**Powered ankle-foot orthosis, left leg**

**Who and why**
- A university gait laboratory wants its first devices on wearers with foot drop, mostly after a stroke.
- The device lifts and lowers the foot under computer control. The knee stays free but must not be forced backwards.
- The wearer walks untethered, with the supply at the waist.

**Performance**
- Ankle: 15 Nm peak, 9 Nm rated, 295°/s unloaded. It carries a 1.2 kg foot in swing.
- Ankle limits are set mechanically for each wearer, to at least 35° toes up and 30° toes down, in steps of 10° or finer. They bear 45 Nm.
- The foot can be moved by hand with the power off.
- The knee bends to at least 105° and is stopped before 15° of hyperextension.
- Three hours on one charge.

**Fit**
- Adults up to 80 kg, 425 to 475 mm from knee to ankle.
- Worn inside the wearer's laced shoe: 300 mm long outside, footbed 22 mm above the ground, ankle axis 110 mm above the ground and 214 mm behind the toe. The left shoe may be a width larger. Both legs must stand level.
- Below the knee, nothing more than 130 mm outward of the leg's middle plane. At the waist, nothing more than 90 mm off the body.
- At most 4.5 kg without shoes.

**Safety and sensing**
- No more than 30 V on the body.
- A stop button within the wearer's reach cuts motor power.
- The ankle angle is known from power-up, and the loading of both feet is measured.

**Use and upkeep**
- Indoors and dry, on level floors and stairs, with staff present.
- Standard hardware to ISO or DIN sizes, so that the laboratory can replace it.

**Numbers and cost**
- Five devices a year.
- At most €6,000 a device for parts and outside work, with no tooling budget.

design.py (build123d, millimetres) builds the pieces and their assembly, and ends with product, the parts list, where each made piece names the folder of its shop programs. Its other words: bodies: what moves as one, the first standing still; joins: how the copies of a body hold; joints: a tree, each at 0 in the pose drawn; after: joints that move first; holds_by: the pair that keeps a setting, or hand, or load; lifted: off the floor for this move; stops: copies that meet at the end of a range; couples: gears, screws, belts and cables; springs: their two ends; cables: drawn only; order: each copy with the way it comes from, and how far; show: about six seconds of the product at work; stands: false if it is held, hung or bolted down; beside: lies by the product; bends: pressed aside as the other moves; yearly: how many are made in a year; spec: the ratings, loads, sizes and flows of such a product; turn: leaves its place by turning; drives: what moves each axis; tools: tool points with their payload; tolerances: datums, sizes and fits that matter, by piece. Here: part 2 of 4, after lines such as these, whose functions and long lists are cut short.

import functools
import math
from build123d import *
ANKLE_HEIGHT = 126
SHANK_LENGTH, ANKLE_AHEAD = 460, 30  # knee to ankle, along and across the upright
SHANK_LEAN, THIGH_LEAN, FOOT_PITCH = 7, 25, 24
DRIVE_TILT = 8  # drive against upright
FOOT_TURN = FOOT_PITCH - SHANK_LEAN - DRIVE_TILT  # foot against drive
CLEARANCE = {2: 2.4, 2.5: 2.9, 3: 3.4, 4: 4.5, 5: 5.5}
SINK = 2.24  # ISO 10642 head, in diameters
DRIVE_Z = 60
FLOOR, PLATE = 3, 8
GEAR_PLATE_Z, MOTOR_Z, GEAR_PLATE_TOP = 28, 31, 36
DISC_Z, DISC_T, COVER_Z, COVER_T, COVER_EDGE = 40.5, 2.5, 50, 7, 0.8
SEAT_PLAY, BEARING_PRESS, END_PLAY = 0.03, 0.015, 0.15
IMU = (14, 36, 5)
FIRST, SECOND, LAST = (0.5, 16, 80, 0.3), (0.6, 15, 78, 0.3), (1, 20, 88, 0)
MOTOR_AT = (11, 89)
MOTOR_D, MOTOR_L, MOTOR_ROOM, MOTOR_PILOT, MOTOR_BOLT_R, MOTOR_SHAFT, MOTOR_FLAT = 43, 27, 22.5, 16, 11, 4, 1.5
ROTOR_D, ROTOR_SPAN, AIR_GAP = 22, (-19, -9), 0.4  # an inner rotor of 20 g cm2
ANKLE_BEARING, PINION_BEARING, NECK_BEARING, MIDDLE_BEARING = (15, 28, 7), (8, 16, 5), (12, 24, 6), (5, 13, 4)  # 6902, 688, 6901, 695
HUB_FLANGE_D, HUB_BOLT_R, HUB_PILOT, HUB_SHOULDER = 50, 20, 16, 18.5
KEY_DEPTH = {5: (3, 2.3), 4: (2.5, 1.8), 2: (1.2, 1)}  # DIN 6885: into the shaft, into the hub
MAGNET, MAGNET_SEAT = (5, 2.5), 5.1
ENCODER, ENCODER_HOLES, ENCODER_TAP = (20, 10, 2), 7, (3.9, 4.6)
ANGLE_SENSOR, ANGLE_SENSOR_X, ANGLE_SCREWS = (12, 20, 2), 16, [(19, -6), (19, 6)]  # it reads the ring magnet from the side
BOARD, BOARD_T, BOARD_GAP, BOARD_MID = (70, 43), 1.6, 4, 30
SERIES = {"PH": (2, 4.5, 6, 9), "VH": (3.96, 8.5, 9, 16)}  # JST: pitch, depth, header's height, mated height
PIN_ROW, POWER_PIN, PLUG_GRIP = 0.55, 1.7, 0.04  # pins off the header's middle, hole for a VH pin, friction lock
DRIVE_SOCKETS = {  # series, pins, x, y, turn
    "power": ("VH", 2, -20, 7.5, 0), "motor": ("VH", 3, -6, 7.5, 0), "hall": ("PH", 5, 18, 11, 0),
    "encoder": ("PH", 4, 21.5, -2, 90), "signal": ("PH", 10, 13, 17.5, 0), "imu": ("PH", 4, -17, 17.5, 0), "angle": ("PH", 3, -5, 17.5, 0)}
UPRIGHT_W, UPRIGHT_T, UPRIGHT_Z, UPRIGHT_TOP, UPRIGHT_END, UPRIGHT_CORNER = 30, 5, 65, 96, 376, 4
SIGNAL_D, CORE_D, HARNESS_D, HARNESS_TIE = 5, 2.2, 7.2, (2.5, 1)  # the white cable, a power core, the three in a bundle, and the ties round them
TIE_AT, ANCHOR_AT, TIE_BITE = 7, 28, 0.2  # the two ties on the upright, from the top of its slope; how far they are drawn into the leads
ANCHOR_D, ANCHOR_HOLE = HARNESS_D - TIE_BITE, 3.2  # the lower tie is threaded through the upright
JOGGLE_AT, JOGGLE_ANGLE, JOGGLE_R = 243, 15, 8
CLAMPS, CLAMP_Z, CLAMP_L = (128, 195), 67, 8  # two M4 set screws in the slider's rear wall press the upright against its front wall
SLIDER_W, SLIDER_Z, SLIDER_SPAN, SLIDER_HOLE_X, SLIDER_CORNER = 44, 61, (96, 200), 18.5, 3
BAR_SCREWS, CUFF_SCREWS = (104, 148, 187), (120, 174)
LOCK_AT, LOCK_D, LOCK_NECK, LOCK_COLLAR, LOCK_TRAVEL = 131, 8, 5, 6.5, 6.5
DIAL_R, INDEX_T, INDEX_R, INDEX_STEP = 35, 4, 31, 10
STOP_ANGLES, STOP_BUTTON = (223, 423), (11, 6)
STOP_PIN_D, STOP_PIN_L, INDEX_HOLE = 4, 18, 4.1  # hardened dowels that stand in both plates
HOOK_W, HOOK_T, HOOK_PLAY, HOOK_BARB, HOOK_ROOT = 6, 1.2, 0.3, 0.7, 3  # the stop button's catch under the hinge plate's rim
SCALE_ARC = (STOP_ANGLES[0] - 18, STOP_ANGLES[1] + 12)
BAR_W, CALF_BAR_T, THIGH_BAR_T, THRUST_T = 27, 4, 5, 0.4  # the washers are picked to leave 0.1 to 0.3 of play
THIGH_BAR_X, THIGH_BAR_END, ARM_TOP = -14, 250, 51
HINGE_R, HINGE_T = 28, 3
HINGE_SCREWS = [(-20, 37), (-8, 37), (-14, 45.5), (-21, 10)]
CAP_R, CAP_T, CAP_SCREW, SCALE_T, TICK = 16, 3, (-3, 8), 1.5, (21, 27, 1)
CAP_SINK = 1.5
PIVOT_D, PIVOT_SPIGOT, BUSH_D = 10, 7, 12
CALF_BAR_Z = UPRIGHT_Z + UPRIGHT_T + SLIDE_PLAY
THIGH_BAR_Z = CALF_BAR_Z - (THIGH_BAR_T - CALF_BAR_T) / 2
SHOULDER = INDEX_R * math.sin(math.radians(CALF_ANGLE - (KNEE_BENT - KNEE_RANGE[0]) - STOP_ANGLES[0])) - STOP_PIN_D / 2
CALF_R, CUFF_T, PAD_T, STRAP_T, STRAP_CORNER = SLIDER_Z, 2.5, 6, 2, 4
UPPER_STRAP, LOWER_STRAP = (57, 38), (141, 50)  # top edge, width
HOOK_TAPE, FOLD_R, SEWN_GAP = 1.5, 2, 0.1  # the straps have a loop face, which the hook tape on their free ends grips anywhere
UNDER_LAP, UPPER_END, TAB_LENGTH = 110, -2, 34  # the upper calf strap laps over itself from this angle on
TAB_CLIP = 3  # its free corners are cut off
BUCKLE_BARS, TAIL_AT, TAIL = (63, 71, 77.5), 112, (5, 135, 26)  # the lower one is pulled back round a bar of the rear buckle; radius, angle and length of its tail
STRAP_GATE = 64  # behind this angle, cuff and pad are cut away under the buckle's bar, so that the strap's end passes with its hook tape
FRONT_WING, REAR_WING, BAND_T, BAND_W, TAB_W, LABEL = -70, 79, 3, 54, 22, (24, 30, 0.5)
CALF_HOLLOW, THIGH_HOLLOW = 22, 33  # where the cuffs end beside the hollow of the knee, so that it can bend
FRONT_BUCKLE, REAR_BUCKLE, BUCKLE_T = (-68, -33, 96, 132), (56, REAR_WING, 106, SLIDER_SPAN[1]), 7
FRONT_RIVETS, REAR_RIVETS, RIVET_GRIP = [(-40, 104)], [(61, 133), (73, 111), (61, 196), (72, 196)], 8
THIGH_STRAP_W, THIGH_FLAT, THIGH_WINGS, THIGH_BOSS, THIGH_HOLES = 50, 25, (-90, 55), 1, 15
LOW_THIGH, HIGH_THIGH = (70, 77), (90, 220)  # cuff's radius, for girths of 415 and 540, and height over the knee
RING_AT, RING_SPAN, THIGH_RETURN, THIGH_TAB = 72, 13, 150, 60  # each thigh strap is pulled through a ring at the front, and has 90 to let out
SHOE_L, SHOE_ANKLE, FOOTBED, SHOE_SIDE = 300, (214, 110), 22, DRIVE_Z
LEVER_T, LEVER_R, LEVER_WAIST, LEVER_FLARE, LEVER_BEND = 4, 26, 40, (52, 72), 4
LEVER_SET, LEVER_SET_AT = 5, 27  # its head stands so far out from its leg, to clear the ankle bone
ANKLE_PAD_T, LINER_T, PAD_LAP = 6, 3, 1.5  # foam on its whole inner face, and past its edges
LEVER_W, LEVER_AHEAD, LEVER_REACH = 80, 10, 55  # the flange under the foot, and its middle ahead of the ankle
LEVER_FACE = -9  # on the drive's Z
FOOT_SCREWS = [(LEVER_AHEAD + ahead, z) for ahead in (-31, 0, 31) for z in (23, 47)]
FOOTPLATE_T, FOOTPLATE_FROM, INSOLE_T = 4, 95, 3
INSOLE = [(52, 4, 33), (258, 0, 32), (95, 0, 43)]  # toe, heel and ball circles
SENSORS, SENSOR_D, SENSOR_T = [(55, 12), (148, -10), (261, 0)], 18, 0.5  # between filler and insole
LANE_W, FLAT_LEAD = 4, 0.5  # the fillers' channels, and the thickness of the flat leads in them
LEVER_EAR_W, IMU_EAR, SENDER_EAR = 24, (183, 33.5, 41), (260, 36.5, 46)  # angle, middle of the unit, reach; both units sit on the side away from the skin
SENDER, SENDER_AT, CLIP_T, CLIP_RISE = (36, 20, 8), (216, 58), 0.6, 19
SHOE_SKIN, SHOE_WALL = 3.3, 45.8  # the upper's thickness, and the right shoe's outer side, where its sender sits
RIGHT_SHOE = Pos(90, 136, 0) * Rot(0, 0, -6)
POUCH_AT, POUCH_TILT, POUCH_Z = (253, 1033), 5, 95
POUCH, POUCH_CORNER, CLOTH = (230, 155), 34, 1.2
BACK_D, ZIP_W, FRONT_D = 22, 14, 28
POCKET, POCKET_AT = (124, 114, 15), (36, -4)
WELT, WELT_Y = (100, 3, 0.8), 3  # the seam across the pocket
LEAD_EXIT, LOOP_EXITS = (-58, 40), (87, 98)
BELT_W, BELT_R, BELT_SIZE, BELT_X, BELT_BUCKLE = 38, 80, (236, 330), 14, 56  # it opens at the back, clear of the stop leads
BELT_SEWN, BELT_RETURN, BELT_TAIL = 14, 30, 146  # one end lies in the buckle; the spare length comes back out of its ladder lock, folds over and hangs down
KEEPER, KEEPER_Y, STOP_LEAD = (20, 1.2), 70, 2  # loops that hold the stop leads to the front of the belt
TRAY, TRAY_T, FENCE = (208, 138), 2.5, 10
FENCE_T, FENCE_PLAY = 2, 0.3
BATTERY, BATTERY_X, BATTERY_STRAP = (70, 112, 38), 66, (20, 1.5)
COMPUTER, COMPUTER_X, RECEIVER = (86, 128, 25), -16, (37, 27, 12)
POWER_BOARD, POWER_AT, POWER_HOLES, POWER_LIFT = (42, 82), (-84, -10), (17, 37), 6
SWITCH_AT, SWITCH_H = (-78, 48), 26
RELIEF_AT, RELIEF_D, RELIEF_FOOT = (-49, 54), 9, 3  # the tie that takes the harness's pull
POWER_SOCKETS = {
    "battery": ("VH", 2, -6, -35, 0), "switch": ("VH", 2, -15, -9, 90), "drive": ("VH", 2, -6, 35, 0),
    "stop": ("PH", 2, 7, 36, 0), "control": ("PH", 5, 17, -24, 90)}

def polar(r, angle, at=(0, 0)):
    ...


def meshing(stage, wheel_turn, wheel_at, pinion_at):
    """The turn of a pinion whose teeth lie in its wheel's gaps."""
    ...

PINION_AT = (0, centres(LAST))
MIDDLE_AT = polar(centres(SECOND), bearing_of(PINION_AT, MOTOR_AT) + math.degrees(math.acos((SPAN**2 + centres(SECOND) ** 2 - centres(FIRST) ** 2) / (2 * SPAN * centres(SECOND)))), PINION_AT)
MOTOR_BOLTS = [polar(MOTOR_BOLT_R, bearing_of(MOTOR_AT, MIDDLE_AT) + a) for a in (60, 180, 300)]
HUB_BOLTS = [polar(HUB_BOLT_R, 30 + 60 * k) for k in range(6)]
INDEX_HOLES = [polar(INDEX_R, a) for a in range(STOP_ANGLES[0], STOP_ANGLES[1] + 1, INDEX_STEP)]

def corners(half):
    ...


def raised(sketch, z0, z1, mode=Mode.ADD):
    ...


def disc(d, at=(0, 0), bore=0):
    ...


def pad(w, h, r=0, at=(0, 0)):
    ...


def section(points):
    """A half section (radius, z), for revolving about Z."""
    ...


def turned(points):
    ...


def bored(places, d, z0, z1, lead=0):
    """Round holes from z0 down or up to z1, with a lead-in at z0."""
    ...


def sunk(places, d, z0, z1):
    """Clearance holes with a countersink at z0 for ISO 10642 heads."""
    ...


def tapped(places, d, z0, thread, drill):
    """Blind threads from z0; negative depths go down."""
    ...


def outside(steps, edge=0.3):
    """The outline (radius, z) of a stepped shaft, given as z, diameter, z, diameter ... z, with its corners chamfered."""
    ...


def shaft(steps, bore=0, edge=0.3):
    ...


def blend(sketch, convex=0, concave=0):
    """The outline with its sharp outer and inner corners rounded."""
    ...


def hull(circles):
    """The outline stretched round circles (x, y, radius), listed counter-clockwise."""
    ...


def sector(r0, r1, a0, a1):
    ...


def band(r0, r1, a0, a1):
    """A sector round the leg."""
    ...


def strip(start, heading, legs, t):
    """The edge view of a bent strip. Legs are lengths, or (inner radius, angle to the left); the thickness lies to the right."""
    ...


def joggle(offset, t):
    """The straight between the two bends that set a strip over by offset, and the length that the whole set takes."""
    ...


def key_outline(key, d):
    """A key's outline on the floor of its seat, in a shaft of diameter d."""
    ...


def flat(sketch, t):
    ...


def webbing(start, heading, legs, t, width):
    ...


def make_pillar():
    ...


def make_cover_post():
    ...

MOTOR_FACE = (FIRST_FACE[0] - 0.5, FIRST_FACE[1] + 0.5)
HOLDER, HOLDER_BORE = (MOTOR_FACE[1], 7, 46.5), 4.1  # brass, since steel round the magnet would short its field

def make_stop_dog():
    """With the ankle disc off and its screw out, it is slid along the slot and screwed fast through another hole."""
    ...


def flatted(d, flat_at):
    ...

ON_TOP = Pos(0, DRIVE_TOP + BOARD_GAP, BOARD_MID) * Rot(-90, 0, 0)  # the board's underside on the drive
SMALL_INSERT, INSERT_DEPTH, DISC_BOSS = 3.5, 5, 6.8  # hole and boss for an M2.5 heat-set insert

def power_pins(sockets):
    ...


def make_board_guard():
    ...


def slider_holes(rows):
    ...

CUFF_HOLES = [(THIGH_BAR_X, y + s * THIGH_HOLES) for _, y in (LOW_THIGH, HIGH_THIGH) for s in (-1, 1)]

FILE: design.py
def thigh_bar_outline():
    with BuildSketch() as s:
        add(pad(BAR_W, THIGH_BAR_END - 3, at=(THIGH_BAR_X, (THIGH_BAR_END + 3) / 2)))
        Circle(SHOULDER + 0.7, mode=Mode.SUBTRACT)
    return blend(s.sketch, 2)


def make_thigh_bar():
    with BuildPart() as p:
        raised(thigh_bar_outline(), 0, THIGH_BAR_T)
        bored(HINGE_SCREWS, CLEARANCE[4], THIGH_BAR_T, 0)
        bored(CUFF_HOLES, 3, THIGH_BAR_T, 0)  # M3
    return p.part


PIVOT = (-INDEX_T - 2, 15, -INDEX_T, PIVOT_D - 0.08, THIGH_BAR_T, PIVOT_SPIGOT - SEAT_PLAY, THIGH_BAR_T + HINGE_T - 0.2)
PIVOT_TAP = (-8, -10)
BUSH = (0, BUSH_D + 0.04, CALF_BAR_T)  # pressed into the calf bar
STOP_PIN_Z, STOP_BUTTON_Z = 0.2 - INDEX_T, THIGH_BAR_T + HINGE_T + SCALE_T


def make_knee_pivot():
    with BuildPart() as p:
        revolve(shaft(PIVOT), Axis.Z)
        tapped([(0, 0)], 4, PIVOT[-1], *PIVOT_TAP)
    return p.part


def make_knee_bush():
    with BuildPart() as p:
        revolve(shaft(BUSH, PIVOT_D, 0.2), Axis.Z)
    return p.part


def thrust_washer_outline():
    return disc(30, bore=PIVOT_D + 0.3)


def make_thrust_washer():
    return flat(thrust_washer_outline(), THRUST_T)


def make_dial():
    inner, outer, width = TICK
    with BuildPart() as p:
        raised(blend(sector(CAP_R - 2, DIAL_R - HOOK_BARB - 0.1, *SCALE_ARC), 1), 0, SCALE_T)
        raised(disc(2 * CAP_R), 0, CAP_T)
        chamfer(p.faces().sort_by(Axis.Z)[-1].edges(), 0.8)
        raised(disc(2 * CAP_R - 5, bore=2 * CAP_R - 8), CAP_T - 0.6, CAP_T, Mode.SUBTRACT)
        for angle in range(STOP_ANGLES[0] - INDEX_STEP, STOP_ANGLES[1] + 1, INDEX_STEP):
            raised(pad(outer - inner, width, at=((inner + outer) / 2, 0)).moved(Rot(0, 0, angle)), SCALE_T - 0.6, SCALE_T, Mode.SUBTRACT)
        bored([(0, 0)], CLEARANCE[4], CAP_T, 0)
        bored([CAP_SCREW], CLEARANCE[2.5], CAP_T, 0)
        bored([CAP_SCREW], 5.2, CAP_T, CAP_T - CAP_SINK)
        bored(INDEX_HOLES, STOP_PIN_D + 0.4, SCALE_T, 0)
    return p.part


def make_stop_button():
    """X points away from the knee. The barb leads in at 31 degrees and lets go at 45."""
    side, height = STOP_BUTTON
    rim, under = DIAL_R - INDEX_R, -SCALE_T - HINGE_T
    face, tip, catch = rim + HOOK_PLAY, rim - HOOK_BARB, under + 0.1
    with BuildPart() as p:
        raised(pad(side, side, 2.5), 0, height)
        fillet(p.faces().sort_by(Axis.Z)[-1].edges(), 1.2)
        raised(pad(side, side, at=(face - 1 + side / 2, 0)), 0, HOOK_ROOT, Mode.SUBTRACT)
        with BuildSketch(Plane.XZ):
            Polygon((face, HOOK_ROOT), (face, catch), (tip, catch - 1), (tip, catch - 1.3), (face + 0.2, catch - 3.3), (face + HOOK_T, catch - 3.3), (face + HOOK_T, HOOK_ROOT), align=None)
        extrude(amount=HOOK_W / 2, both=True)
        bored([(0, 0)], STOP_PIN_D + 0.3, 0, STOP_PIN_Z + STOP_PIN_L - STOP_BUTTON_Z, 0.2)
    return p.part


def knee_pad_outline():
    return disc(2 * DIAL_R - 2, bore=PIVOT[1] + 1)


def make_knee_pad():
    return flat(knee_pad_outline(), 8)


# ---- Cuffs, pads and straps
def radial(r, angle, z):
    """A place on a cuff, with Z pointing away from the leg."""
    return Rot(0, 0, -angle) * Pos(0, r, z) * Rot(-90, 0, 0)


RIVET_R = CALF_R - CUFF_T + 0.2
CUFF_SINK_Y = SLIDER_Z - 4
CUFF_SINKS = [Pos(x, 0, -y) * Rot(-90, 0, 0) for x, y in slider_holes(CUFF_SCREWS)]


def rivet_seats(rivets):
    places = [radial(RIVET_R, *at) for at in rivets]
    bored(places, 3.2, -1, 12)
    bored(places, 6, 0, -2)
    bored(places, 6, RIVET_GRIP, 12)


def make_calf_cuff():
    inner, top, bottom = CALF_R - CUFF_T, UPPER_STRAP[0], SLIDER_SPAN[1]
    with BuildPart() as p:
        raised(band(inner, CALF_R, FRONT_WING, CALF_HOLLOW), top, bottom)
        raised(band(inner, CALF_R, 0, REAR_WING), LOWER_STRAP[0], bottom)
        raised(band(inner, CALF_R, *REAR_BUCKLE[:2]), REAR_BUCKLE[2], bottom)
        raised(band(inner - 1, CALF_R + 1, STRAP_GATE, REAR_WING + 1), LOWER_STRAP[0] - 1, sum(LOWER_STRAP) + 1, Mode.SUBTRACT)
        with BuildSketch(mode=Mode.PRIVATE) as seat:
            add(pad(SLIDER_W, 8, at=(0, SLIDER_Z - 4)))
            Circle(inner, mode=Mode.SUBTRACT)
        raised(seat.sketch, top, bottom)
        for s in (-1, 1):  # ribs that carry the upper strap beside the bar
            raised(pad(3, CALF_BAR_Z + CALF_BAR_T - SLIDER_Z, at=(s * (SLIDER_W - 3) / 2, (SLIDER_Z + CALF_BAR_Z + CALF_BAR_T) / 2)), top, sum(UPPER_STRAP) - 2)
        sunk(CUFF_SINKS, 3, CUFF_SINK_Y, SLIDER_Z)
        bored(CUFF_SINKS, SINK * 3, CUFF_SINK_Y, CUFF_SINK_Y - 6)
        bored([radial(0, 0, LOCK_AT)], LOCK_D + 2, inner - 2, SLIDER_Z)
        rivet_seats(FRONT_RIVETS + REAR_RIVETS)
    return p.part


def buckle_body(a0, a1, z0, z1):
    with BuildPart() as p:
        raised(band(CALF_R, CALF_R + BUCKLE_T, a0, a1), z0, z1)
        fillet([e for e in p.edges() if math.hypot((e @ 0.5).X, (e @ 0.5).Y) > CALF_R + BUCKLE_T - 0.1], 1.5)
    return p.part


def make_front_buckle():
    a0, _, z0, z1 = FRONT_BUCKLE
    with BuildPart() as p:
        add(buckle_body(*FRONT_BUCKLE))
        raised(band(CALF_R - 1, CALF_R + STRAP_T + 1, a0 - 1, a0 + 14), z0 + 4.5, z1 - 4.5, Mode.SUBTRACT)  # eye for 25 webbing
        raised(band(CALF_R - 1, CALF_R + BUCKLE_T + 1, a0 + 10, a0 + 14), z0 + 4.5, z1 - 4.5, Mode.SUBTRACT)
        rivet_seats(FRONT_RIVETS)
    return p.part


def make_rear_buckle():
    """The front bar clamps the strap's fixed end to the cuff. Its free end comes up between the two bars and is pulled back round the rear one."""
    a0, a1, z0, _ = REAR_BUCKLE
    clamp, nose, back = BUCKLE_BARS
    low, high, lift = LOWER_STRAP[0] - 1, sum(LOWER_STRAP) + 1, CALF_R + STRAP_T + SEWN_GAP
    bar = hull([(*polar(lift + r, 90 - angle), r) for angle, r in ((nose, FOLD_R - SEWN_GAP), (back, 1.1))])
    with BuildPart() as p:
        add(buckle_body(*REAR_BUCKLE))
        raised(band(CALF_R - 1, CALF_R + STRAP_T - 0.3, a0 - 1, a1 + 1), low, high, Mode.SUBTRACT)  # for 50 webbing
        raised(band(CALF_R - 1, CALF_R + BUCKLE_T + 1, clamp, a1 + 1), low, high, Mode.SUBTRACT)
        raised(bar, low, high)
        raised(band(CALF_R + BUCKLE_T - 1.5, CALF_R + BUCKLE_T + 1, a0 + 9, a0 + 12), z0 - 1, low, Mode.SUBTRACT)
        rivet_seats(REAR_RIVETS)
    return p.part


def thigh_cuff(radius, rear):
    half = THIGH_STRAP_W / 2
    places = [radial(0, 0, s * THIGH_HOLES) for s in (-1, 1)]
    with BuildPart() as p:
        with BuildSketch(Plane.XY.offset(-half)):
            add(band(radius - CUFF_T, radius, THIGH_WINGS[0], rear))
            add(pad(BAR_W, 3, at=(0, radius + THIGH_BOSS - 1.5)))
        extrude(amount=2 * half, dir=(0, 0, 1))
        sunk(places, 3, radius - CUFF_T + 0.2, radius + THIGH_BOSS)
        bored(places, SINK * 3, radius - CUFF_T + 0.2, radius - CUFF_T - 1)
    return p.part


def make_lower_thigh_cuff():
    return thigh_cuff(LOW_THIGH[0], THIGH_HOLLOW)


def make_upper_thigh_cuff():
    return thigh_cuff(HIGH_THIGH[0], THIGH_WINGS[1])


def liner(radius, front, rear, width):
    """A foam pad inside a cuff: start, heading, legs, thickness, width."""
    r = radius - CUFF_T - PAD_T
    return polar(r, 90 - rear), 180 - rear, [(r, rear - front)], PAD_T, width


def wrap(radius, top, half, layer=0):
    """The corner and the straight by which a strap that lies flat on a bar comes down to the round of the leg."""
    reach = math.hypot(half, top - STRAP_CORNER)
    angle = math.degrees(math.atan2(half, top - STRAP_CORNER) + math.acos((radius - STRAP_CORNER) / reach))
    return (STRAP_CORNER + layer, angle), math.sqrt(reach**2 - (radius - STRAP_CORNER) ** 2)


def over_bar(radius, top, half):
    """The legs from the round behind the bar to the round in front of it, and the angle at which these begin."""
    corner, straight = wrap(radius, top, half)
    return [straight, corner, 2 * half, corner, straight], corner[1]


def fold_back(radius, gap):
    """A strap leaves the round, turns about a bar and lands on itself: its legs, and the angles on to the bar and back from it."""
    rise, lands = radius + STRAP_T + FOLD_R, radius + STRAP_T + gap - FOLD_R
    reach = math.hypot(rise, STRAP_T)
    on, back = math.degrees(math.atan2(STRAP_T, rise)), math.degrees(math.acos(lands / reach))
    return [STRAP_T, (FOLD_R, on - back - 180), math.sqrt(reach**2 - lands**2)], on, back


def ring_bars(radius):
    """How far the two bars of a thigh strap's ring lie from the leg's middle, and their angles toward the front."""
    reach = math.hypot(radius + STRAP_T + FOLD_R, STRAP_T)
    return reach, RING_AT, RING_AT + 2 * math.degrees(math.asin(RING_SPAN / 2 / reach))


def thigh_strap(radius):
    """From its free end back through the ring, round the leg, and through the ring again to a sewn loop; and the hook tab under the free end."""
    over, leaves = over_bar(radius, radius + THIGH_BOSS + THIGH_BAR_T, THIGH_FLAT)
    (free, on, free_back), (sewn, _, sewn_back) = fold_back(radius, HOOK_TAPE), fold_back(radius, SEWN_GAP)
    _, first, second = ring_bars(radius)
    face = radius + STRAP_T
    spare = math.degrees((THIGH_RETURN - free[-1]) / face)
    end = second + free_back + spare
    legs = [(face + HOOK_TAPE, -spare), *free[::-1], (radius, 360 - second - on - leaves), *over, (radius, first - on - leaves), *sewn, (face + SEWN_GAP, leaves + sewn_back - first), over[0]]
    return ((polar(face + HOOK_TAPE + STRAP_T, 90 + end), end, legs, STRAP_T, THIGH_STRAP_W),
            (polar(face + HOOK_TAPE, 90 + end), end, [(face, -math.degrees(THIGH_TAB / face))], HOOK_TAPE, THIGH_STRAP_W))


def upper_calf_strap():
    """One turn, which climbs onto its own beginning and ends over the bar."""
    corner, straight = wrap(CALF_R, CALF_TOP, SLIDER_W / 2, LAYER)
    legs = [(CALF_R, UNDER_LAP - CALF_LEAVES), *CALF_OVER[:-1], straight + STRAP_T, (CALF_R + LAYER / 2, 180), STRAP_T, (CALF_R + LAYER, 180 - 2 * CALF_LEAVES), straight, corner, SLIDER_W / 2 - UPPER_END]
    return polar(CALF_R, 90 - UNDER_LAP), 180 - UNDER_LAP, legs, STRAP_T, UPPER_STRAP[1]


def lower_calf_strap():
    """From the buckle's clamp round the leg, and back round the buckle's bar to its tail; and the hook tab under the tail."""
    clamp, nose, _ = BUCKLE_BARS
    fold, on, back = fold_back(CALF_R, HOOK_TAPE)
    face, lands, (r, angle, length) = CALF_R + STRAP_T, nose + back, TAIL
    legs = [(CALF_R, clamp - CALF_LEAVES), *CALF_OVER, (CALF_R, 360 - CALF_LEAVES - nose - on), *fold, (face + HOOK_TAPE, lands - TAIL_AT), STRAP_T, (r, angle), length]
    return ((polar(CALF_R, 90 - clamp), 180 - clamp, legs, STRAP_T, LOWER_STRAP[1]),
            (polar(face + HOOK_TAPE, 90 - lands), -lands, [(face, lands - TAIL_AT), STRAP_T, (r + STRAP_T, angle), length], HOOK_TAPE, LOWER_STRAP[1]))


CALF_TOP, LAYER = CALF_BAR_Z + CALF_BAR_T, STRAP_T + HOOK_TAPE
CALF_OVER, CALF_LEAVES = over_bar(CALF_R, CALF_TOP, SLIDER_W / 2)
OVER = wrap(CALF_R, CALF_TOP, SLIDER_W / 2, STRAP_T)
UPPER_CALF_PAD, LOWER_CALF_PAD = liner(CALF_R, FRONT_WING, CALF_HOLLOW, UPPER_STRAP[1]), liner(CALF_R, FRONT_WING, STRAP_GATE, LOWER_STRAP[1])
LOWER_THIGH_PAD, UPPER_THIGH_PAD = (liner(r, THIGH_WINGS[0], rear, THIGH_STRAP_W) for r, rear in ((LOW_THIGH[0], THIGH_HOLLOW), (HIGH_THIGH[0], THIGH_WINGS[1])))
UPPER_CALF_STRAP, (LOWER_CALF_STRAP, LOWER_CALF_TAB) = upper_calf_strap(), lower_calf_strap()
(LOWER_THIGH_STRAP, LOWER_THIGH_TAB), (UPPER_THIGH_STRAP, UPPER_THIGH_TAB) = thigh_strap(LOW_THIGH[0]), thigh_strap(HIGH_THIGH[0])
CALF_TAB = ((SLIDER_W / 2, CALF_TOP + STRAP_T), 180, [SLIDER_W, OVER[0], TAB_LENGTH], HOOK_TAPE, TAB_W)
SHIN_BAND = ((16, CALF_TOP + STRAP_T), 180, [SLIDER_W / 2 + 16, *OVER, (CALF_R + STRAP_T, 110)], BAND_T, BAND_W)


def make_upper_calf_pad():
    return webbing(*UPPER_CALF_PAD)


def make_lower_calf_pad():
    return webbing(*LOWER_CALF_PAD)


def make_lower_thigh_pad():
    return webbing(*LOWER_THIGH_PAD)


def make_upper_thigh_pad():
    return webbing(*UPPER_THIGH_PAD)


def make_upper_calf_strap():
    return webbing(*UPPER_CALF_STRAP)


def make_lower_calf_strap():
    return webbing(*LOWER_CALF_STRAP)


def make_lower_thigh_strap():
    return webbing(*LOWER_THIGH_STRAP)


def make_upper_thigh_strap():
    return webbing(*UPPER_THIGH_STRAP)


def make_calf_tab():
    (_, top), _, (_, (r, angle), _), t, width = CALF_TAB
    tip = polar(TAB_LENGTH, 180 + angle, polar(r, 90 + angle, (-SLIDER_W / 2, top - r)))
    with BuildPart() as p:
        add(webbing(*CALF_TAB))
        across = [e for e in p.edges().filter_by(GeomType.LINE) if abs(e.length - t) < 0.01 and math.dist(tuple(e.center())[:2], tip) < t]
        chamfer(across, TAB_CLIP)
    return p.part


def make_shin_band():
    return webbing(*SHIN_BAND)


def make_lower_calf_tab():
    return webbing(*LOWER_CALF_TAB)


def make_lower_thigh_tab():
    return webbing(*LOWER_THIGH_TAB)


def make_upper_thigh_tab():
    return webbing(*UPPER_THIGH_TAB)


def patch_outline():
    return pad(*LABEL[:2], 1)


def make_patch():
    return flat(patch_outline(), LABEL[2])


# ---- Foot piece; on the lever, X runs down from the ankle and Z from the hub toward the foot
LEVER_DROP = SHOE_ANKLE[1] - FOOTBED - FOOTPLATE_T
LEVER_KNEE = LEVER_DROP - LEVER_T - LEVER_BEND
SET_SLOPE, SET_RUN = joggle(LEVER_SET, LEVER_T)
LEVER_LEGS = [LEVER_SET_AT, (JOGGLE_R, JOGGLE_ANGLE), SET_SLOPE, (JOGGLE_R, -JOGGLE_ANGLE), LEVER_KNEE - LEVER_SET_AT - SET_RUN, (LEVER_BEND, 90), LEVER_REACH - LEVER_T - LEVER_BEND]
LINER_LEGS = [(JOGGLE_R - LINER_T, JOGGLE_ANGLE), SET_SLOPE, (JOGGLE_R + LEVER_T, -JOGGLE_ANGLE), LEVER_LEGS[4]]
FLANGE_HOLES = [Pos(0, y, LEVER_SET + z) * Rot(0, 90, 0) for y, z in FOOT_SCREWS]
LEVER_Y = LEVER_SET - SHOE_SIDE - LEVER_FACE  # the outer face of its leg in the shoe


def lever_outline(end, longer=0, lap=0):
    """Seen from the side; on the blank, the set is longer. The foam laps past it."""
    waist, foot = LEVER_WAIST / 2 + lap, LEVER_W / 2 + lap
    side = lambda s: [(0, s * waist), (LEVER_FLARE[0] + longer - lap / 2, s * waist), (LEVER_FLARE[1] + longer - lap / 2, LEVER_AHEAD + s * foot), (end, LEVER_AHEAD + s * foot)]
    with BuildSketch() as s:
        Circle(LEVER_R + lap)
        Polygon(*side(-1), *side(1)[::-1], align=None)
        for angle, _, reach in (IMU_EAR, SENDER_EAR):
            add(pad(reach + lap, LEVER_EAR_W + 2 * lap, at=((reach + lap) / 2, 0)).moved(Rot(0, 0, angle)))
    return blend(s.sketch, 6, 6 - 2 * lap)


def make_foot_lever():
    with BuildPart() as p:
        extrude(Plane.XZ * strip((-LEVER_DROP, LEVER_T), 0, [LEVER_DROP + LEVER_SET_AT, *LEVER_LEGS[1:]], LEVER_T), LEVER_W, both=True)
        raised(lever_outline(2 * LEVER_DROP), -1, LEVER_DROP, Mode.INTERSECT)
        fillet(p.edges().filter_by(Axis.X).group_by(Axis.Z)[-1], 6)
        bored([(0, 0)], HUB_PILOT, 0, LEVER_T)
        sunk([(y, x) for x, y in HUB_BOLTS], 4, LEVER_T, 0)
        bored(FLANGE_HOLES, 3, LEVER_DROP, LEVER_DROP - LEVER_T)  # M3
    return p.part


def foam_outline(start, end, longer=0):
    with BuildSketch() as s:
        add(lever_outline(2 * LEVER_DROP, longer, PAD_LAP))
        add(pad(end - start, 2 * LEVER_DROP, at=((start + end) / 2, 0)), mode=Mode.INTERSECT)
    return s.sketch


def make_ankle_pad():
    """Over the lever's head, its screws and both ears."""
    return flat(foam_outline(-LEVER_DROP, LEVER_SET_AT), ANKLE_PAD_T)


def make_lever_liner():
    """From the ankle pad down to the insole."""
    with BuildPart() as p:
        extrude(Plane.XZ * strip((LEVER_SET_AT, LEVER_T + LINER_T), 0, LINER_LEGS, LINER_T), LEVER_W, both=True)
        raised(foam_outline(0, LEVER_DROP), 0, LEVER_DROP, Mode.INTERSECT)
    return p.part


FOOTPLATE_HOLES = [(SHOE_ANKLE[0] - ahead, LEVER_Y + z) for ahead, z in FOOT_SCREWS]
FLANGE_FRONT = SHOE_ANKLE[0] - LEVER_AHEAD - LEVER_W / 2 - 1
LANE = (FLANGE_FRONT + LEVER_W + 2 + LANE_W / 2, SENSORS[0][1])  # the leads pass the flange's inner edge, and leave behind it
SENSOR_Z = FOOTBED + FOOTPLATE_T + LEVER_T


def sole_outline(start=0, end=SHOE_L, cuts=()):
    """The footbed between two stations."""
    with BuildSketch() as s:
        add(hull([INSOLE[0], (*INSOLE[2][:1], INSOLE[2][1] - 1, INSOLE[2][2]), INSOLE[1], (*INSOLE[2][:1], INSOLE[2][1] + 1, INSOLE[2][2])]))
        add(pad(end - start, SHOE_L, at=((start + end) / 2, 0)), mode=Mode.INTERSECT)
        for cut in cuts:
            add(cut, mode=Mode.SUBTRACT)
    return blend(s.sketch, 1.5)


def lever_notch(depth):
    """Room for the lever, and for the leads behind it."""
    length = LANE[0] + LANE_W / 2 - FLANGE_FRONT
    return pad(length, 2 * depth, 1, (FLANGE_FRONT + length / 2, LEVER_Y))


def lead_lanes():
    """Channels from the three sensors to the footbed's outer edge."""
    (toe, _), (arch, arch_y), (heel, heel_y) = SENSORS
    rim = SENSOR_D / 2 - 1
    runs = [((toe + rim, LANE[1]), LANE), ((arch, arch_y + rim), (arch, LANE[1])), ((LANE[0], LEVER_Y), LANE), ((LANE[0], heel_y), (heel - rim, heel_y))]
    return [pad(x1 - x0 + LANE_W, y1 - y0 + LANE_W, 1, ((x0 + x1) / 2, (y0 + y1) / 2)) for (x0, y0), (x1, y1) in runs]


def footplate_outline():
    return sole_outline(FOOTPLATE_FROM)


def make_footplate():
    with BuildPart() as p:
        raised(footplate_outline(), 0, FOOTPLATE_T)
        sunk(FOOTPLATE_HOLES, 3, 0, FOOTPLATE_T)
    return p.part


def toe_filler_outline():
    return sole_outline(end=FOOTPLATE_FROM - 1)


def make_toe_filler():
    return flat(toe_filler_outline(), FOOTPLATE_T)


def make_foot_filler():
    """Firm EVA, level with the lever's flange."""
    return flat(sole_outline(cuts=[lever_notch(LANE[1] - LEVER_Y), *lead_lanes()]), LEVER_T)


def make_right_filler():
    """As thick as footplate and flange together, so that the legs stand level; it lies turned over in the right shoe."""
    return flat(sole_outline(cuts=lead_lanes()), SENSOR_Z - FOOTBED)


def make_insole():
    """Covers the sensors and their leads."""
    return flat(sole_outline(), INSOLE_T)


# ---- Pouch and belt
def bag(w, h, corner, depth, edge, inset=0):
    """A soft tray standing on its open side."""
    with BuildPart() as p:
        raised(pad(w - 2 * inset, h - 2 * inset, corner - inset), 0, depth - inset)
        fillet(p.faces().sort_by(Axis.Z)[-1].edges(), edge - inset)
    return p.part


POUCH_BACK, POUCH_FRONT = (*POUCH, POUCH_CORNER, BACK_D, 8), (*POUCH, POUCH_CORNER, FRONT_D, 15)
POUCH_POCKET = (*POCKET[:2], 16, POCKET[2], 11)


def cloth(sizes):
    with BuildPart() as p:
        add(bag(*sizes))
        add(bag(*sizes, CLOTH), mode=Mode.SUBTRACT)
    return p.part


def make_pouch_back():
    return cloth(POUCH_BACK)


def make_pouch_front():
    return cloth(POUCH_FRONT)


def make_pocket():
    return cloth(POUCH_POCKET)


def make_pocket_welt():
    return flat(pad(*WELT[:2], 1), WELT[2])


BELT_FLATS, BELT_TURN = [size - 2 * BELT_R for size in BELT_SIZE], (BELT_R, 90)
BELT_END = (BELT_FLATS[1] - BELT_BUCKLE) / 2
BELT = ((BELT_SIZE[0] / 2, BELT_BUCKLE / 2 - BELT_SEWN), 90, [BELT_SEWN + BELT_END, BELT_TURN, BELT_FLATS[0], BELT_TURN, BELT_FLATS[1], BELT_TURN, BELT_FLATS[0], BELT_TURN, BELT_END, (FOLD_R, -180), BELT_RETURN - BELT_W / 2], STRAP_T, BELT_W)
BELT_FOLD = math.pi * (FOLD_R + STRAP_T / 2)  # the width of webbing that the slanted fold takes


def make_belt():
    """Its tail is folded over at 45 degrees, so that it hangs."""
    half, slant = BELT_W / 2, BELT_W / math.sqrt(2)
    fold = Plane((BELT_SIZE[0] / 2 + 2 * STRAP_T + 3 * FOLD_R, -BELT_BUCKLE / 2 - BELT_RETURN, 0), (-1, 0, 0), (0, -1, 1))
    shift = BELT_FOLD / math.sqrt(2)
    y, x = fold.origin.Y, fold.origin.X
    with BuildPart() as p:
        add(webbing(*BELT))
        with BuildSketch(Plane.YZ.offset(x - FOLD_R - STRAP_T)):
            Polygon((y + half, -half), (y + half, half), (y - half, half), align=None)
        with BuildSketch(Plane.YZ.offset(x + FOLD_R)):
            Polygon((y - shift + half, shift - half), (y - shift + half, BELT_TAIL), (y - shift - half, BELT_TAIL), (y - shift - half, shift + half), align=None)
        extrude(amount=STRAP_T)
        edge = Plane.XZ * pad(STRAP_T, 2 * slant, at=(FOLD_R + STRAP_T / 2, 0))
        add(Solid.extrude_linear_with_rotation(edge.face(), (0, 0, 0), (0, 0, BELT_FOLD), 180).moved(Location(fold)))
    return p.part

def make_tray():
    bosses = [(POWER_AT[0] + x, POWER_AT[1] + y) for x, y in corners(POWER_HOLES)]
    with BuildPart() as p:
        raised(pad(*TRAY, 22), 0, TRAY_T)
        for (w, h, _), x in ((BATTERY, BATTERY_X), (COMPUTER, COMPUTER_X)):
            raised(pad(w + 2 * (FENCE_PLAY + FENCE_T), h + 2 * (FENCE_PLAY + FENCE_T), 4, (x, 0)), 0, TRAY_T + FENCE)
        for (w, h, _), x in ((BATTERY, BATTERY_X), (COMPUTER, COMPUTER_X)):
            raised(pad(w + 2 * FENCE_PLAY, h + 2 * FENCE_PLAY, 2, (x, 0)), TRAY_T, TRAY_T + FENCE, Mode.SUBTRACT)
            raised(pad(w - 30, h - 30, 10, (x, 0)), 0, TRAY_T, Mode.SUBTRACT)
        raised(pad(BATTERY_STRAP[0] + 2, BATTERY[1] + 10, 1, (BATTERY_X, 0)), 0, TRAY_T + BATTERY_STRAP[1], Mode.SUBTRACT)  # the battery's strap passes under the fence
        for at in bosses:
            raised(disc(7, at), 0, TRAY_T + POWER_LIFT)
        bored(bosses, SMALL_INSERT, TRAY_T + POWER_LIFT, TRAY_T + POWER_LIFT - INSERT_DEPTH - 1)
        raised(pad(26, 19, 2, SWITCH_AT), 0, SWITCH_H)
        with BuildSketch(Plane.XZ.offset(-SWITCH_AT[1])):  # panel cut-out of a 19 x 13 rocker switch, with room for its catches behind the lip
            with Locations((SWITCH_AT[0], SWITCH_H)):
                Polygon((0, 0), (9.7, 0), (9.7, -1.5), (11, -3), (11, -SWITCH_H), (0, -SWITCH_H), align=None)
            mirror(about=Plane.YZ.offset(SWITCH_AT[0]))
        extrude(amount=6.55, both=True, mode=Mode.SUBTRACT)
        with BuildSketch(Plane.XZ.offset(-SWITCH_AT[1])):  # gabled way for the switch's leads
            with Locations((SWITCH_AT[0], TRAY_T)):
                Polygon((-7, 0), (7, 0), (7, 13), (0, 21), (-7, 13), align=None)
        extrude(amount=12, mode=Mode.SUBTRACT)
    return p.part


def make_power_board():
    with BuildPart() as p:
        raised(pad(*POWER_BOARD, 2), 0, BOARD_T)
        bored(corners(POWER_HOLES), 2.7, 0, BOARD_T)
        bored(power_pins(POWER_SOCKETS), POWER_PIN, 0, BOARD_T)
    return p.part


# ---- Standard parts
def screw(head, d, length, key, top):
    with BuildPart() as p:
        revolve(section([(0, -length), (0.4 * d, -length), (d / 2, 0.1 * d - length), *head, (0, top)]), Axis.Z)
        with BuildSketch(Plane.XY.offset(top)):
            RegularPolygon(key / 2, 6, major_radius=False)
        extrude(amount=-0.42 * d, mode=Mode.SUBTRACT)
    return p.part


def cap_screw(d, length):
    r, key = {2: (1.9, 1.5), 2.5: (2.25, 2), 3: (2.75, 2.5), 4: (3.5, 3)}[d]
    return screw([(d / 2, 0), (r, 0), (r, 0.9 * d), (r - 0.08 * d, d)], d, length, key, d)


def button_screw(d, length):
    r, key, top = {3: (2.85, 2, 1.65), 4: (3.8, 2.5, 2.2), 5: (4.75, 3, 2.75), 6: (5.25, 4, 3.3)}[d]
    return screw([(d / 2, 0), (r, 0), (r, 0.15 * top), (0.9 * r, 0.42 * top), (0.7 * r, 0.75 * top), (0.43 * r, top)], d, length, key, top)


def flat_screw(d, length):
    return screw([(d / 2, (1 - SINK) * d / 2), (SINK * d / 2, 0)], d, length, {3: 2, 4: 2.5, 5: 3}[d], 0)


def set_screw(d, length):
    return screw([(d / 2, 0)], d, length, d / 2, 0)


def ring(d, bore, z0, z1):
    with BuildPart() as p:
        raised(disc(d, bore=bore), z0, z1)
    return p.part


def rings(bearing):
    """Outer and inner ring of a ball bearing."""
    bore, d, width = bearing
    race = bore + 0.32 * (d - bore)
    return ring(d, race + 0.4, 0, width), ring(race, bore, 0, width)


def parallel_key(key, d):
    with BuildPart() as p:
        extrude(key_outline(key, d), key[0])
    return p.part


def square_key(key, d):
    return flat(pad(key[0], key[0], at=(d / 2 - KEY_DEPTH[key[0]][0] + key[0] / 2, 0)), key[1]).moved(Pos(0, 0, key[2] - key[1] / 2))


def dowel(d, length):
    return turned([(0, 0), *outside((0, d, length), 0.4), (0, length)])


def rivet(d, grip):
    dome = [(0.87 * d, 0), (0.72 * d, 0.3 * d), (0.4 * d, 0.53 * d), (0, 0.6 * d)]
    return turned([(r, -grip - z) for r, z in dome[::-1]] + [(d / 2, -grip), (d / 2, 0)] + dome)


def block(w, h, t, r=2):
    with BuildPart() as p:
        raised(pad(w, h, r), 0, t)
        chamfer(p.faces().sort_by(Axis.Z)[-1].edges(), r / 3)
    return p.part


def make_motor_stator():
    """Can, winding and pilot; Z counts from the mounting face."""
    (low, high), r, room, pilot, bore = ROTOR_SPAN, MOTOR_D / 2, ROTOR_D / 2 + AIR_GAP, MOTOR_PILOT / 2 - 0.01, MOTOR_SHAFT / 2 + 0.03
    with BuildPart() as p:
        revolve(section([(bore, -MOTOR_L), (r - 1, -MOTOR_L), (r, 1 - MOTOR_L), (r, 0), (pilot, 0), (pilot, 2.7), (pilot - 0.3, 3), (bore, 3),
                         (bore, high + 0.1), (room, high + 0.1), (room, low - 0.1), (bore, low - 0.1)]), Axis.Z)
        bored(MOTOR_BOLTS, 3, 0, -4)
    return p.part


def make_motor_rotor():
    """Magnet core and shaft with its flat."""
    seat = MOTOR_FACE[0] - MOTOR_Z
    with BuildPart() as p:
        raised(disc(MOTOR_SHAFT), 1 - MOTOR_L, seat)
        raised(disc(ROTOR_D), *ROTOR_SPAN)
        raised(flatted(MOTOR_SHAFT, MOTOR_FLAT), seat, HOLDER[-1] - MAGNET[1] - 0.5 - MOTOR_Z)
    return p.part


def make_encoder():
    with BuildPart() as p:
        raised(pad(*ENCODER[:2], 2), -ENCODER[2], 0)
        raised(pad(5, 5), -ENCODER[2] - 0.8, 0)
        bored([(-ENCODER_HOLES, 0), (ENCODER_HOLES, 0)], 2.2, 0, -ENCODER[2])
    return p.part


def make_angle_sensor():
    w, h, t = ANGLE_SENSOR
    with BuildPart() as p:
        raised(pad(w, h, 2, (ANGLE_SENSOR_X, 0)), 0, t)
        raised(pad(3, 3, at=(ANGLE_SENSOR_X - w / 2 + 2, 0)), 0, t + 0.8)
        bored(ANGLE_SCREWS, 2.2, 0, t)
    return p.part


def make_battery_connector():
    """Plug and socket, with the latch between them."""
    w, h, t = CONNECTOR
    with BuildPart() as p:
        add(block(*CONNECTOR, 1.5))
        for x in (-w / 4, w / 8):
            raised(pad(0.8, 2 * h, at=(x, 0)), 1, t, Mode.SUBTRACT)
            raised(pad(0.8, h - 1.6, at=(x, 0)), 1, t - 0.8)
        raised(pad(w / 3, h / 2, 0.5), t - 1, t + 1.5)
        raised(pad(3, h / 2, 0.5, (-w / 2 + 4, 0)), t - 1, t + 2)
    return p.part


def plug_outline(series, pins, tight=0):
    """The mating outline of a JST header, with its key."""
    pitch, depth = SERIES[series][:2]
    with BuildSketch() as s:
        Rectangle((pins - 1) * pitch + 2.7 + tight, depth - 1.4 + tight)
        add(pad(1.2, depth / 2, at=(0, depth / 4)))
    return s.sketch


def header(series, pins, *_):
    pitch, depth, height, _ = SERIES[series]
    with BuildPart() as p:
        raised(pad((pins - 1) * pitch + 3.9, depth), 0, height)
        raised(plug_outline(series, pins), 1.5, height, Mode.SUBTRACT)
    return p.part


def plug(series, pins, *_):
    pitch, depth, height, mated = SERIES[series]
    with BuildPart() as p:
        raised(plug_outline(series, pins, PLUG_GRIP), 1.5, mated - 1)
        raised(pad((pins - 1) * pitch + 3.7, depth - 0.2), mated - 1, mated)
    return p.part


def make_rocker_switch():
    with BuildPart() as p:
        raised(pad(7.8, 4.8), -17.1, -11)
        raised(pad(19, 12.7), -11, 0)
        raised(pad(21, 15), 0, 2)
        with BuildSketch(Plane.XZ):
            Polygon((-8.3, 2), (8.3, 2), (8.3, 5.1), (-8.3, 3.1), align=None)
        extrude(amount=5, both=True)
    return p.part


def make_main_zip():
    """Zip round the pouch; the leads pass where it stands open."""
    with BuildPart() as p:
        raised(pad(POUCH[0] + 1.6, POUCH[1] + 1.6, POUCH_CORNER + 0.8), ZIP_W / 2 - 2.5, ZIP_W / 2 + 2.5)
        raised(pad(*POUCH, POUCH_CORNER), 0, ZIP_W)
        raised(pad(7, 14, 1, (POUCH[0] / 2 + 3, 36)), 1, ZIP_W - 1)  # slider
        raised(pad(4, 44, at=(POUCH[0] / 2 + 5.5, 12)), ZIP_W / 2 - 2, ZIP_W / 2 + 2)  # its pull cord
        raised(pad(10, 16, 4, (POUCH[0] / 2 + 7, -12)), 2, ZIP_W - 2)  # and toggle
        raised(pad(POUCH[0] - 2 * CLOTH, POUCH[1] - 2 * CLOTH, POUCH_CORNER - CLOTH), 0, ZIP_W, Mode.SUBTRACT)
        for x, w in (LEAD_EXIT, *((x, 8) for x in LOOP_EXITS)):
            raised(pad(w, 20, at=(x, POUCH[1] / 2)), 1, ZIP_W - 1, Mode.SUBTRACT)
    return p.part


def make_side_zip():
    with BuildPart() as p:
        raised(pad(10, 100), 0, 0.6)
        raised(pad(5, 98), 0, 2)
        raised(pad(8, 14, 2, (0, -44)), 0, 4)  # slider
        raised(pad(6, 18, 2.5, (0, -52)), 3, 5)  # its pull
        raised(pad(3, 22, at=(0, -69)), 2.5, 5.5)  # with a cord
        raised(pad(10, 16, 4, (0, -84)), 0.5, 7.5)  # and toggle
    return p.part


def make_belt_buckle():
    """One end of the belt is sewn in; the other runs round the bar of the ladder lock."""
    half, end = BELT_W / 2, BELT_BUCKLE / 2
    with BuildPart() as p:
        raised(pad(10, BELT_BUCKLE + 20, 2), -half - 4, half + 4)
        raised(pad(STRAP_T, 2 * BELT_SEWN, at=(0, end)), -half - 1, half + 1, Mode.SUBTRACT)
        raised(pad(10, 20, at=(0, -end - 4)), -half - 1, half + 1, Mode.SUBTRACT)
        raised(disc(2 * (FOLD_R - SEWN_GAP), (STRAP_T / 2 + FOLD_R, -end)), -half - 1, half + 1)
        for s in (-1, 1):
            raised(pad(10, 18), s * (half + 4) - 3, s * (half + 4) + 3, Mode.SUBTRACT)
    return p.part


def belt_loop(length, wall, room=0):
    """A loop round the belt, which runs along X with its outer face at Z 0."""
    with BuildPart() as p:
        with BuildSketch(Plane.YZ):
            with Locations((0, (room - STRAP_T) / 2)):
                RectangleRounded(BELT_W + 1 + 2 * wall, STRAP_T + room + 2 * wall, wall)
                Rectangle(BELT_W + 1, STRAP_T + room, mode=Mode.SUBTRACT)
        extrude(amount=length / 2, both=True)
    return p.part


def make_stop_box():
    """The belt runs through the loop on its back."""
    with BuildPart() as p:
        add(block(*STOP_BOX, 5))
        add(belt_loop(STOP_BOX[0] - 12, 2))
    return p.part


def make_thigh_ring():
    with BuildPart() as p:
        with BuildLine():
            add(pad(RING_SPAN, THIGH_STRAP_W + 9, 4).wire())
        with BuildSketch(Plane.XZ):
            with Locations((RING_SPAN / 2, 0)):
                Circle(FOLD_R)
        sweep()
    return p.part


def make_battery_strap():
    """Under the fence on both sides, and closed on top of the pack."""
    (width, t), end, top = BATTERY_STRAP, BATTERY[1] / 2, TRAY_T + BATTERY[2]
    side = [(end + FENCE_PLAY + FENCE_T - t, TRAY_T + t), (end + FENCE_PLAY + FENCE_T - t, TRAY_T + FENCE), (end - t, top - t)]
    loop = lambda r: hull([(y, z, r) for y, z in side] + [(-y, z, r) for y, z in side[::-1]])
    with BuildPart() as p:
        with BuildSketch(Plane.YZ):
            add(loop(2 * t))
            add(pad(80, t, at=(0, top + 1.5 * t)))
            add(loop(t), mode=Mode.SUBTRACT)
        extrude(amount=width / 2, both=True)
    return p.part


def make_shoe_clip():
    """Grips the shoe's collar and carries the radio sender."""
    grip = SHOE_SKIN - 0.4
    with BuildPart() as p:
        extrude(Plane.YZ * strip((0, 0), 180, [CLIP_RISE, (grip / 2, 180), CLIP_RISE + 6], CLIP_T), 6, both=True)
    return p.part


def make_cable_tie():
    """Drawn tight round the upright and the white cable, with the red lead beside it and its tail left on."""
    loop = lambda more: hull([(-UPRIGHT_W / 2, 0, more), (UPRIGHT_W / 2, 0, more), (UPRIGHT_W / 2, UPRIGHT_T, more), (0, UPRIGHT_T + SIGNAL_D / 2 - TIE_BITE, SIGNAL_D / 2 + more), (-UPRIGHT_W / 2, UPRIGHT_T, more)])
    with BuildPart() as p:
        raised(loop(1.2), -1.8, 1.8)
        raised(pad(6, 5, 1, (UPRIGHT_W / 2 + 1, UPRIGHT_T + 3)), -2.8, 2.8)
        raised(pad(36, 1.2, at=(UPRIGHT_W / 2 + 19, UPRIGHT_T + 3)), -1.8, 1.8)
        raised(loop(0.01), -3, 3, Mode.SUBTRACT)
    return p.part


def tie_ring(d):
    w, t = HARNESS_TIE
    with BuildPart() as p:
        raised(disc(d + 2 * t), -w / 2, w / 2)
        raised(pad(4, 4.5, 1, (d / 2 + 2, 0)), -2.2, 2.2)
        bored([(0, 0)], d, -3, 3)
    return p.part


def make_harness_tie():
    """Drawn shut round the three leads, with its tail cut off."""
    return tie_ring(HARNESS_D)


def make_anchor_tie():
    """Takes a full turn round all three leads and is drawn shut through the upright, so that no pull reaches the plugs."""
    w, t = HARNESS_TIE
    back = ANCHOR_D / 2 + t + UPRIGHT_T
    with BuildPart() as p:
        raised(pad(ANCHOR_D + 2 * t, back + t, at=(0, -(back + t) / 2)), -w / 2, w / 2)
        raised(pad(ANCHOR_D, 2 * back), -w, w, Mode.SUBTRACT)
        add(tie_ring(ANCHOR_D))
    return p.part


def make_tie_mount():
    """Adhesive foot with its tie drawn shut."""
    with BuildPart() as p:
        raised(pad(15, 15, 2), 0, RELIEF_FOOT)
        extrude(Plane.XZ * disc(RELIEF_D + 2.4, (0, RELIEF_FOOT + RELIEF_D / 2), RELIEF_D), 1.8, both=True)
    return p.part


# ---- The wearer's shoes. Rows: height, toe, heel, length of the nose, half widths at ball and heel
SHOE_ROWS = [(14, 3, 297, 75, 50, 45), (36, 4, 298, 75, 50, 45), (49, 12, 298, 75, 49, 44.6), (59, 40, 297, 75, 47, 44.6),
             (69, 76, 296, 70, 45, 44.6), (84, 104, 294, 62, 43, 44.4), (106, 136, 290, 50, 40, 42), (132, 166, 285, 40, 35, 38)]
SHOE_BULGE = {14: 5, FOOTBED: 5, 36: 5, 49: 5, 59: 5.5, 69: 7.5, 84: 10, 106: 9, 132: 4, 134: 4}  # by height: the left shoe is worn a width larger, and the lever pushes its outer side out
SOLE_TOP = [(-5, 42), (30, 33), (90, 24), (200, 23), (305, 26)]
SOLE_UNDER = [(-5, 25), (22, 11), (60, 2), (100, 0), (255, 0), (286, 3), (305, 14)]
COLLAR = [(168, 140), (174, 104), (186, 82), (214, 74), (245, 80), (270, 95), (305, 102)]
PANELS = [[(154, 88), (224, 27), (243, 43), (170, 99)], [(250, 20), (305, 20), (305, 88), (279, 86), (250, 40)]]  # the side band and the heel counter, sewn on
PANEL_T, EYELETS = 0.8, [(100 + 13 * k, 53 + 7 * k) for k in range(5)]


def shoe_plan(row, hand, grow=0, nose_back=0):
    z, toe, heel, nose, ball, seat = row
    toe, heel, ball, seat = toe - grow + nose_back, heel + grow, ball + grow, seat + grow
    side = [(toe + 0.1 * nose, 0.47 * ball), (toe + 0.45 * nose, 0.85 * ball), (toe + nose, ball), ((toe + nose + heel - seat) / 2, (ball + 7 * seat) / 8), (heel - seat, seat), (heel - 0.27 * seat, 0.71 * seat)]
    bulge = [share * SHOE_BULGE[max(z, SHOE_ROWS[0][0])] * (hand > 0) for share in (0, 0, 0.2, 1, 0.9, 0.3)]
    points = [(toe, 0), *((x, -y - more) for (x, y), more in zip(side, bulge)), (heel, 0), *side[::-1]]
    skew = lambda x: hand * 5 * max(0, 1 - x / 90)
    return Wire([Edge.make_spline([(x, y + skew(x), z) for x, y in points], periodic=True, parameters=[0, 1, 2.3, 4, 6.5, 9, 10.3, 11.5, 12.7, 14, 16.5, 19, 20.7, 22, 23])])


def side_view(line, z):
    """All between a line in side view and the height z."""
    with BuildPart() as p:
        with BuildSketch(Plane.XZ):
            with BuildLine():
                Spline(*line)
                Polyline(line[0], (line[0][0], z), (line[-1][0], z), line[-1])
            make_face()
        extrude(amount=80, both=True)
    return p.part


@functools.cache
def last(hand, grow):
    return Solid.make_loft([shoe_plan(row, hand, grow) for row in SHOE_ROWS])


@functools.cache
def shoe_room(hand):
    rows = [(FOOTBED, *SHOE_ROWS[0][1:]), *SHOE_ROWS[1:-1], (134, *SHOE_ROWS[-1][1:])]
    return Solid.make_loft([shoe_plan(row, hand, -SHOE_SKIN, back) for row, back in zip(rows, (2, 2, 6, 10, 8, 3, 2, 3))])


def shoe_sole(hand):
    with BuildPart() as p:
        extrude(Face(shoe_plan((-1, *SHOE_ROWS[0][1:]), hand, 1.2)), 50, dir=(0, 0, 1))
        add(side_view(SOLE_TOP, 60), mode=Mode.SUBTRACT)
        with BuildSketch(Plane.XZ) as under:
            with BuildLine():
                FilletPolyline(*SOLE_UNDER, radius=60)
                Polyline(SOLE_UNDER[0], (SOLE_UNDER[0][0], -5), (SOLE_UNDER[-1][0], -5), SOLE_UNDER[-1])
            make_face()
        extrude(amount=80, both=True, mode=Mode.SUBTRACT)
        add(shoe_room(hand), mode=Mode.SUBTRACT)
    return p.part


def shoe_upper(hand):
    with BuildPart() as p:
        with BuildSketch(Plane.XZ):
            for panel in PANELS:
                Polygon(*panel, align=None)
            for at in EYELETS:
                add(disc(7, at, 3.5))
        extrude(amount=80, both=True)
        add(last(hand, PANEL_T), mode=Mode.INTERSECT)
        add(last(hand, 0))
        add(shoe_room(hand), mode=Mode.SUBTRACT)
        add(side_view(SOLE_TOP, 0), mode=Mode.SUBTRACT)
        add(side_view(COLLAR, 150), mode=Mode.SUBTRACT)
    return p.part


def shoe_lace(hand):
    zigzag = [(96 + 9 * k, 17 * (-1) ** k) for k in range(8)]
    with BuildPart() as p:
        with BuildSketch(Plane.XY.offset(60)):
            for a, b in zip(zigzag, zigzag[1:]):
                add(hull([(*a, 2.2), (*b, 2.2)]))
        extrude(amount=70)
        add(last(hand, 0).moved(Pos(-2, 0, 2.5)), mode=Mode.INTERSECT)
        add(last(hand, 0), mode=Mode.SUBTRACT)
    return p.part


# ---- Places
def limb(x, z, lean):
    return Pos(x, 0, z) * Rot(90, 0, 0) * Rot(0, 0, -lean)


def up(z, at=(0, 0)):
    return Pos(at[0], at[1], z)


FLIP, ACROSS = Rot(180, 0, 0), Rot(90, 0, 0)
CALF = limb(0, ANKLE_HEIGHT, SHANK_LEAN) * Pos(ANKLE_AHEAD, SHANK_LENGTH)
THIGH = CALF * Rot(0, 0, SHANK_LEAN - THIGH_LEAN)
DRIVE = limb(0, ANKLE_HEIGHT, SHANK_LEAN + DRIVE_TILT) * up(DRIVE_Z)
FOOT = DRIVE * Rot(0, 0, -FOOT_TURN)
SHOE = FOOT * Pos(-SHOE_ANKLE[0], -SHOE_ANKLE[1], -SHOE_SIDE) * Rot(-90, 0, 0)
LEVER = FOOT * Location(Plane((0, 0, LEVER_FACE), (0, -1, 0), (0, 0, -1)))
PINION_TURN = meshing(LAST, -FOOT_TURN, (0, 0), PINION_AT)
MIDDLE_TURN = meshing(SECOND, PINION_TURN, PINION_AT, MIDDLE_AT)
PINION = DRIVE * Pos(PINION_AT) * Rot(0, 0, PINION_TURN)
MIDDLE = DRIVE * Pos(MIDDLE_AT) * Rot(0, 0, MIDDLE_TURN)
ROTOR = DRIVE * Pos(MOTOR_AT) * Rot(0, 0, meshing(FIRST, MIDDLE_TURN, MIDDLE_AT, MOTOR_AT))
TOP = DRIVE * ON_TOP
UPRIGHT = CALF * Pos(0, -UPRIGHT_TOP, UPRIGHT_Z) * Rot(0, 0, -90)
SLOPE = CALF * Pos(0, -JOGGLE_AT, UPRIGHT_Z - JOGGLE_R) * Rot(JOGGLE_ANGLE, 0, 0) * up(JOGGLE_R)
LOCK = CALF * Pos(0, -LOCK_AT, CALF_BAR_Z)
CUFF = CALF * ACROSS
UPPER_BAND, LOWER_BAND = (CUFF * up(top + width / 2) for top, width in (UPPER_STRAP, LOWER_STRAP))
LOW_CUFF, HIGH_CUFF = (THIGH * Pos(THIGH_BAR_X, y, THIGH_BAR_Z - THIGH_BOSS - r) * ACROSS for r, y in (LOW_THIGH, HIGH_THIGH))
STOPS = [THIGH * Rot(0, 0, a) * Pos(INDEX_R, 0, THIGH_BAR_Z) for a in STOP_ANGLES]
BAG = limb(*POUCH_AT, POUCH_TILT) * up(POUCH_Z)
BAG_FACE = BACK_D + ZIP_W + FRONT_D
IN_BAG = BAG * up(CLOTH)
POWER = IN_BAG * up(TRAY_T + POWER_LIFT, POWER_AT)
WAIST = BAG * Pos(BELT_X, 0, -STRAP_T - BELT_SIZE[1] / 2) * ACROSS
TIE_MOUNT = IN_BAG * up(TRAY_T + COMPUTER[2], RELIEF_AT)
STOP_BOX, STOP_BOX_AT = (46, 36, 30), WAIST * Pos(0, -BELT_SIZE[1] / 2 - STRAP_T) * ACROSS
FOOT_IMU, LEFT_SENDER = (LEVER * Rot(0, 0, angle) * Pos(r, 0) * FLIP * Rot(0, 0, turn) for (angle, r, _), turn in ((IMU_EAR, 0), (SENDER_EAR, -90)))
ANCHOR = SLOPE * Pos(0, -ANCHOR_AT, UPRIGHT_T + HARNESS_TIE[1] + ANCHOR_D / 2) * ACROSS
CLAMP_TIPS = [CALF * Pos(UPRIGHT_W / 2, -y, CLAMP_Z) * Rot(0, 90, 0) for y in CLAMPS]
RIGHT_SENDER = RIGHT_SHOE * Pos(SENDER_AT[0], SHOE_WALL + CLIP_T, SENDER_AT[1]) * Rot(-90, 0, 0)
HARNESS_TIES = [frame * Pos(at) * Rot(0, 0, turn) * ACROSS for frame, at, turn in ((THIGH, (43, 230, 97), 20), (CALF, (2.5, -20, 87), -4), (CALF, (18, -208, 82), -20))]
sensor_places = lambda shoe, hand: [shoe * Pos(x, hand * y, SENSOR_Z - SENSOR_T) for x, y in SENSORS]
ring_place = lambda cuff, reach, first, second: cuff * radial(math.sqrt(reach**2 - (RING_SPAN / 2) ** 2), -(first + second) / 2, 0)
socket_place = lambda board, socket: board * up(BOARD_T, socket[2:4]) * Rot(0, 0, socket[4])
DRIVE_PORT = {name: socket_place(TOP, s) for name, s in DRIVE_SOCKETS.items()}
POWER_PORT = {name: socket_place(POWER, s) for name, s in POWER_SOCKETS.items()}
CONNECTOR, CONNECTOR_AT = (38, 11, 10), BAG * Pos(58, POUCH[1] / 2, BACK_D + ZIP_W / 2) * Rot(-90, 0, 0)

if __name__ == "__main__":
    ankle_outer, ankle_inner = rings(ANKLE_BEARING)
    pinion_outer, pinion_inner = rings(PINION_BEARING)
    neck_outer, neck_inner = rings(NECK_BEARING)
    middle_outer, middle_inner = rings(MIDDLE_BEARING)
    ankle_seats = [FOOT * up(z) for z in (PLATE - ANKLE_BEARING[2], GEAR_PLATE_Z)]
    middle_seats = [MIDDLE * up(z) for z in (GEAR_PLATE_TOP - MIDDLE_BEARING[2], COVER_Z + END_PLAY)]
    pillar, post, guard, stop_pin, stop_button = make_pillar(), make_cover_post(), make_board_guard(), dowel(STOP_PIN_D, STOP_PIN_L), make_stop_button()
    insole, thrust_washer, thigh_ring, patch = make_insole(), make_thrust_washer(), make_thigh_ring(), make_patch()
    small_insert, sensor, sender, inertial = ring(SMALL_INSERT, 2.5, -4, 0), flat(disc(SENSOR_D), SENSOR_T), block(*SENDER, 4), block(*IMU)
    short_flat, long_flat, cuff_rivet = flat_screw(3, 8), flat_screw(3, 10), rivet(3, RIVET_GRIP)
    small_cap, stop_dog, harness_tie, keeper = cap_screw(2.5, 6), make_stop_dog(), make_harness_tie(), belt_loop(*KEEPER, STOP_LEAD + 0.2)
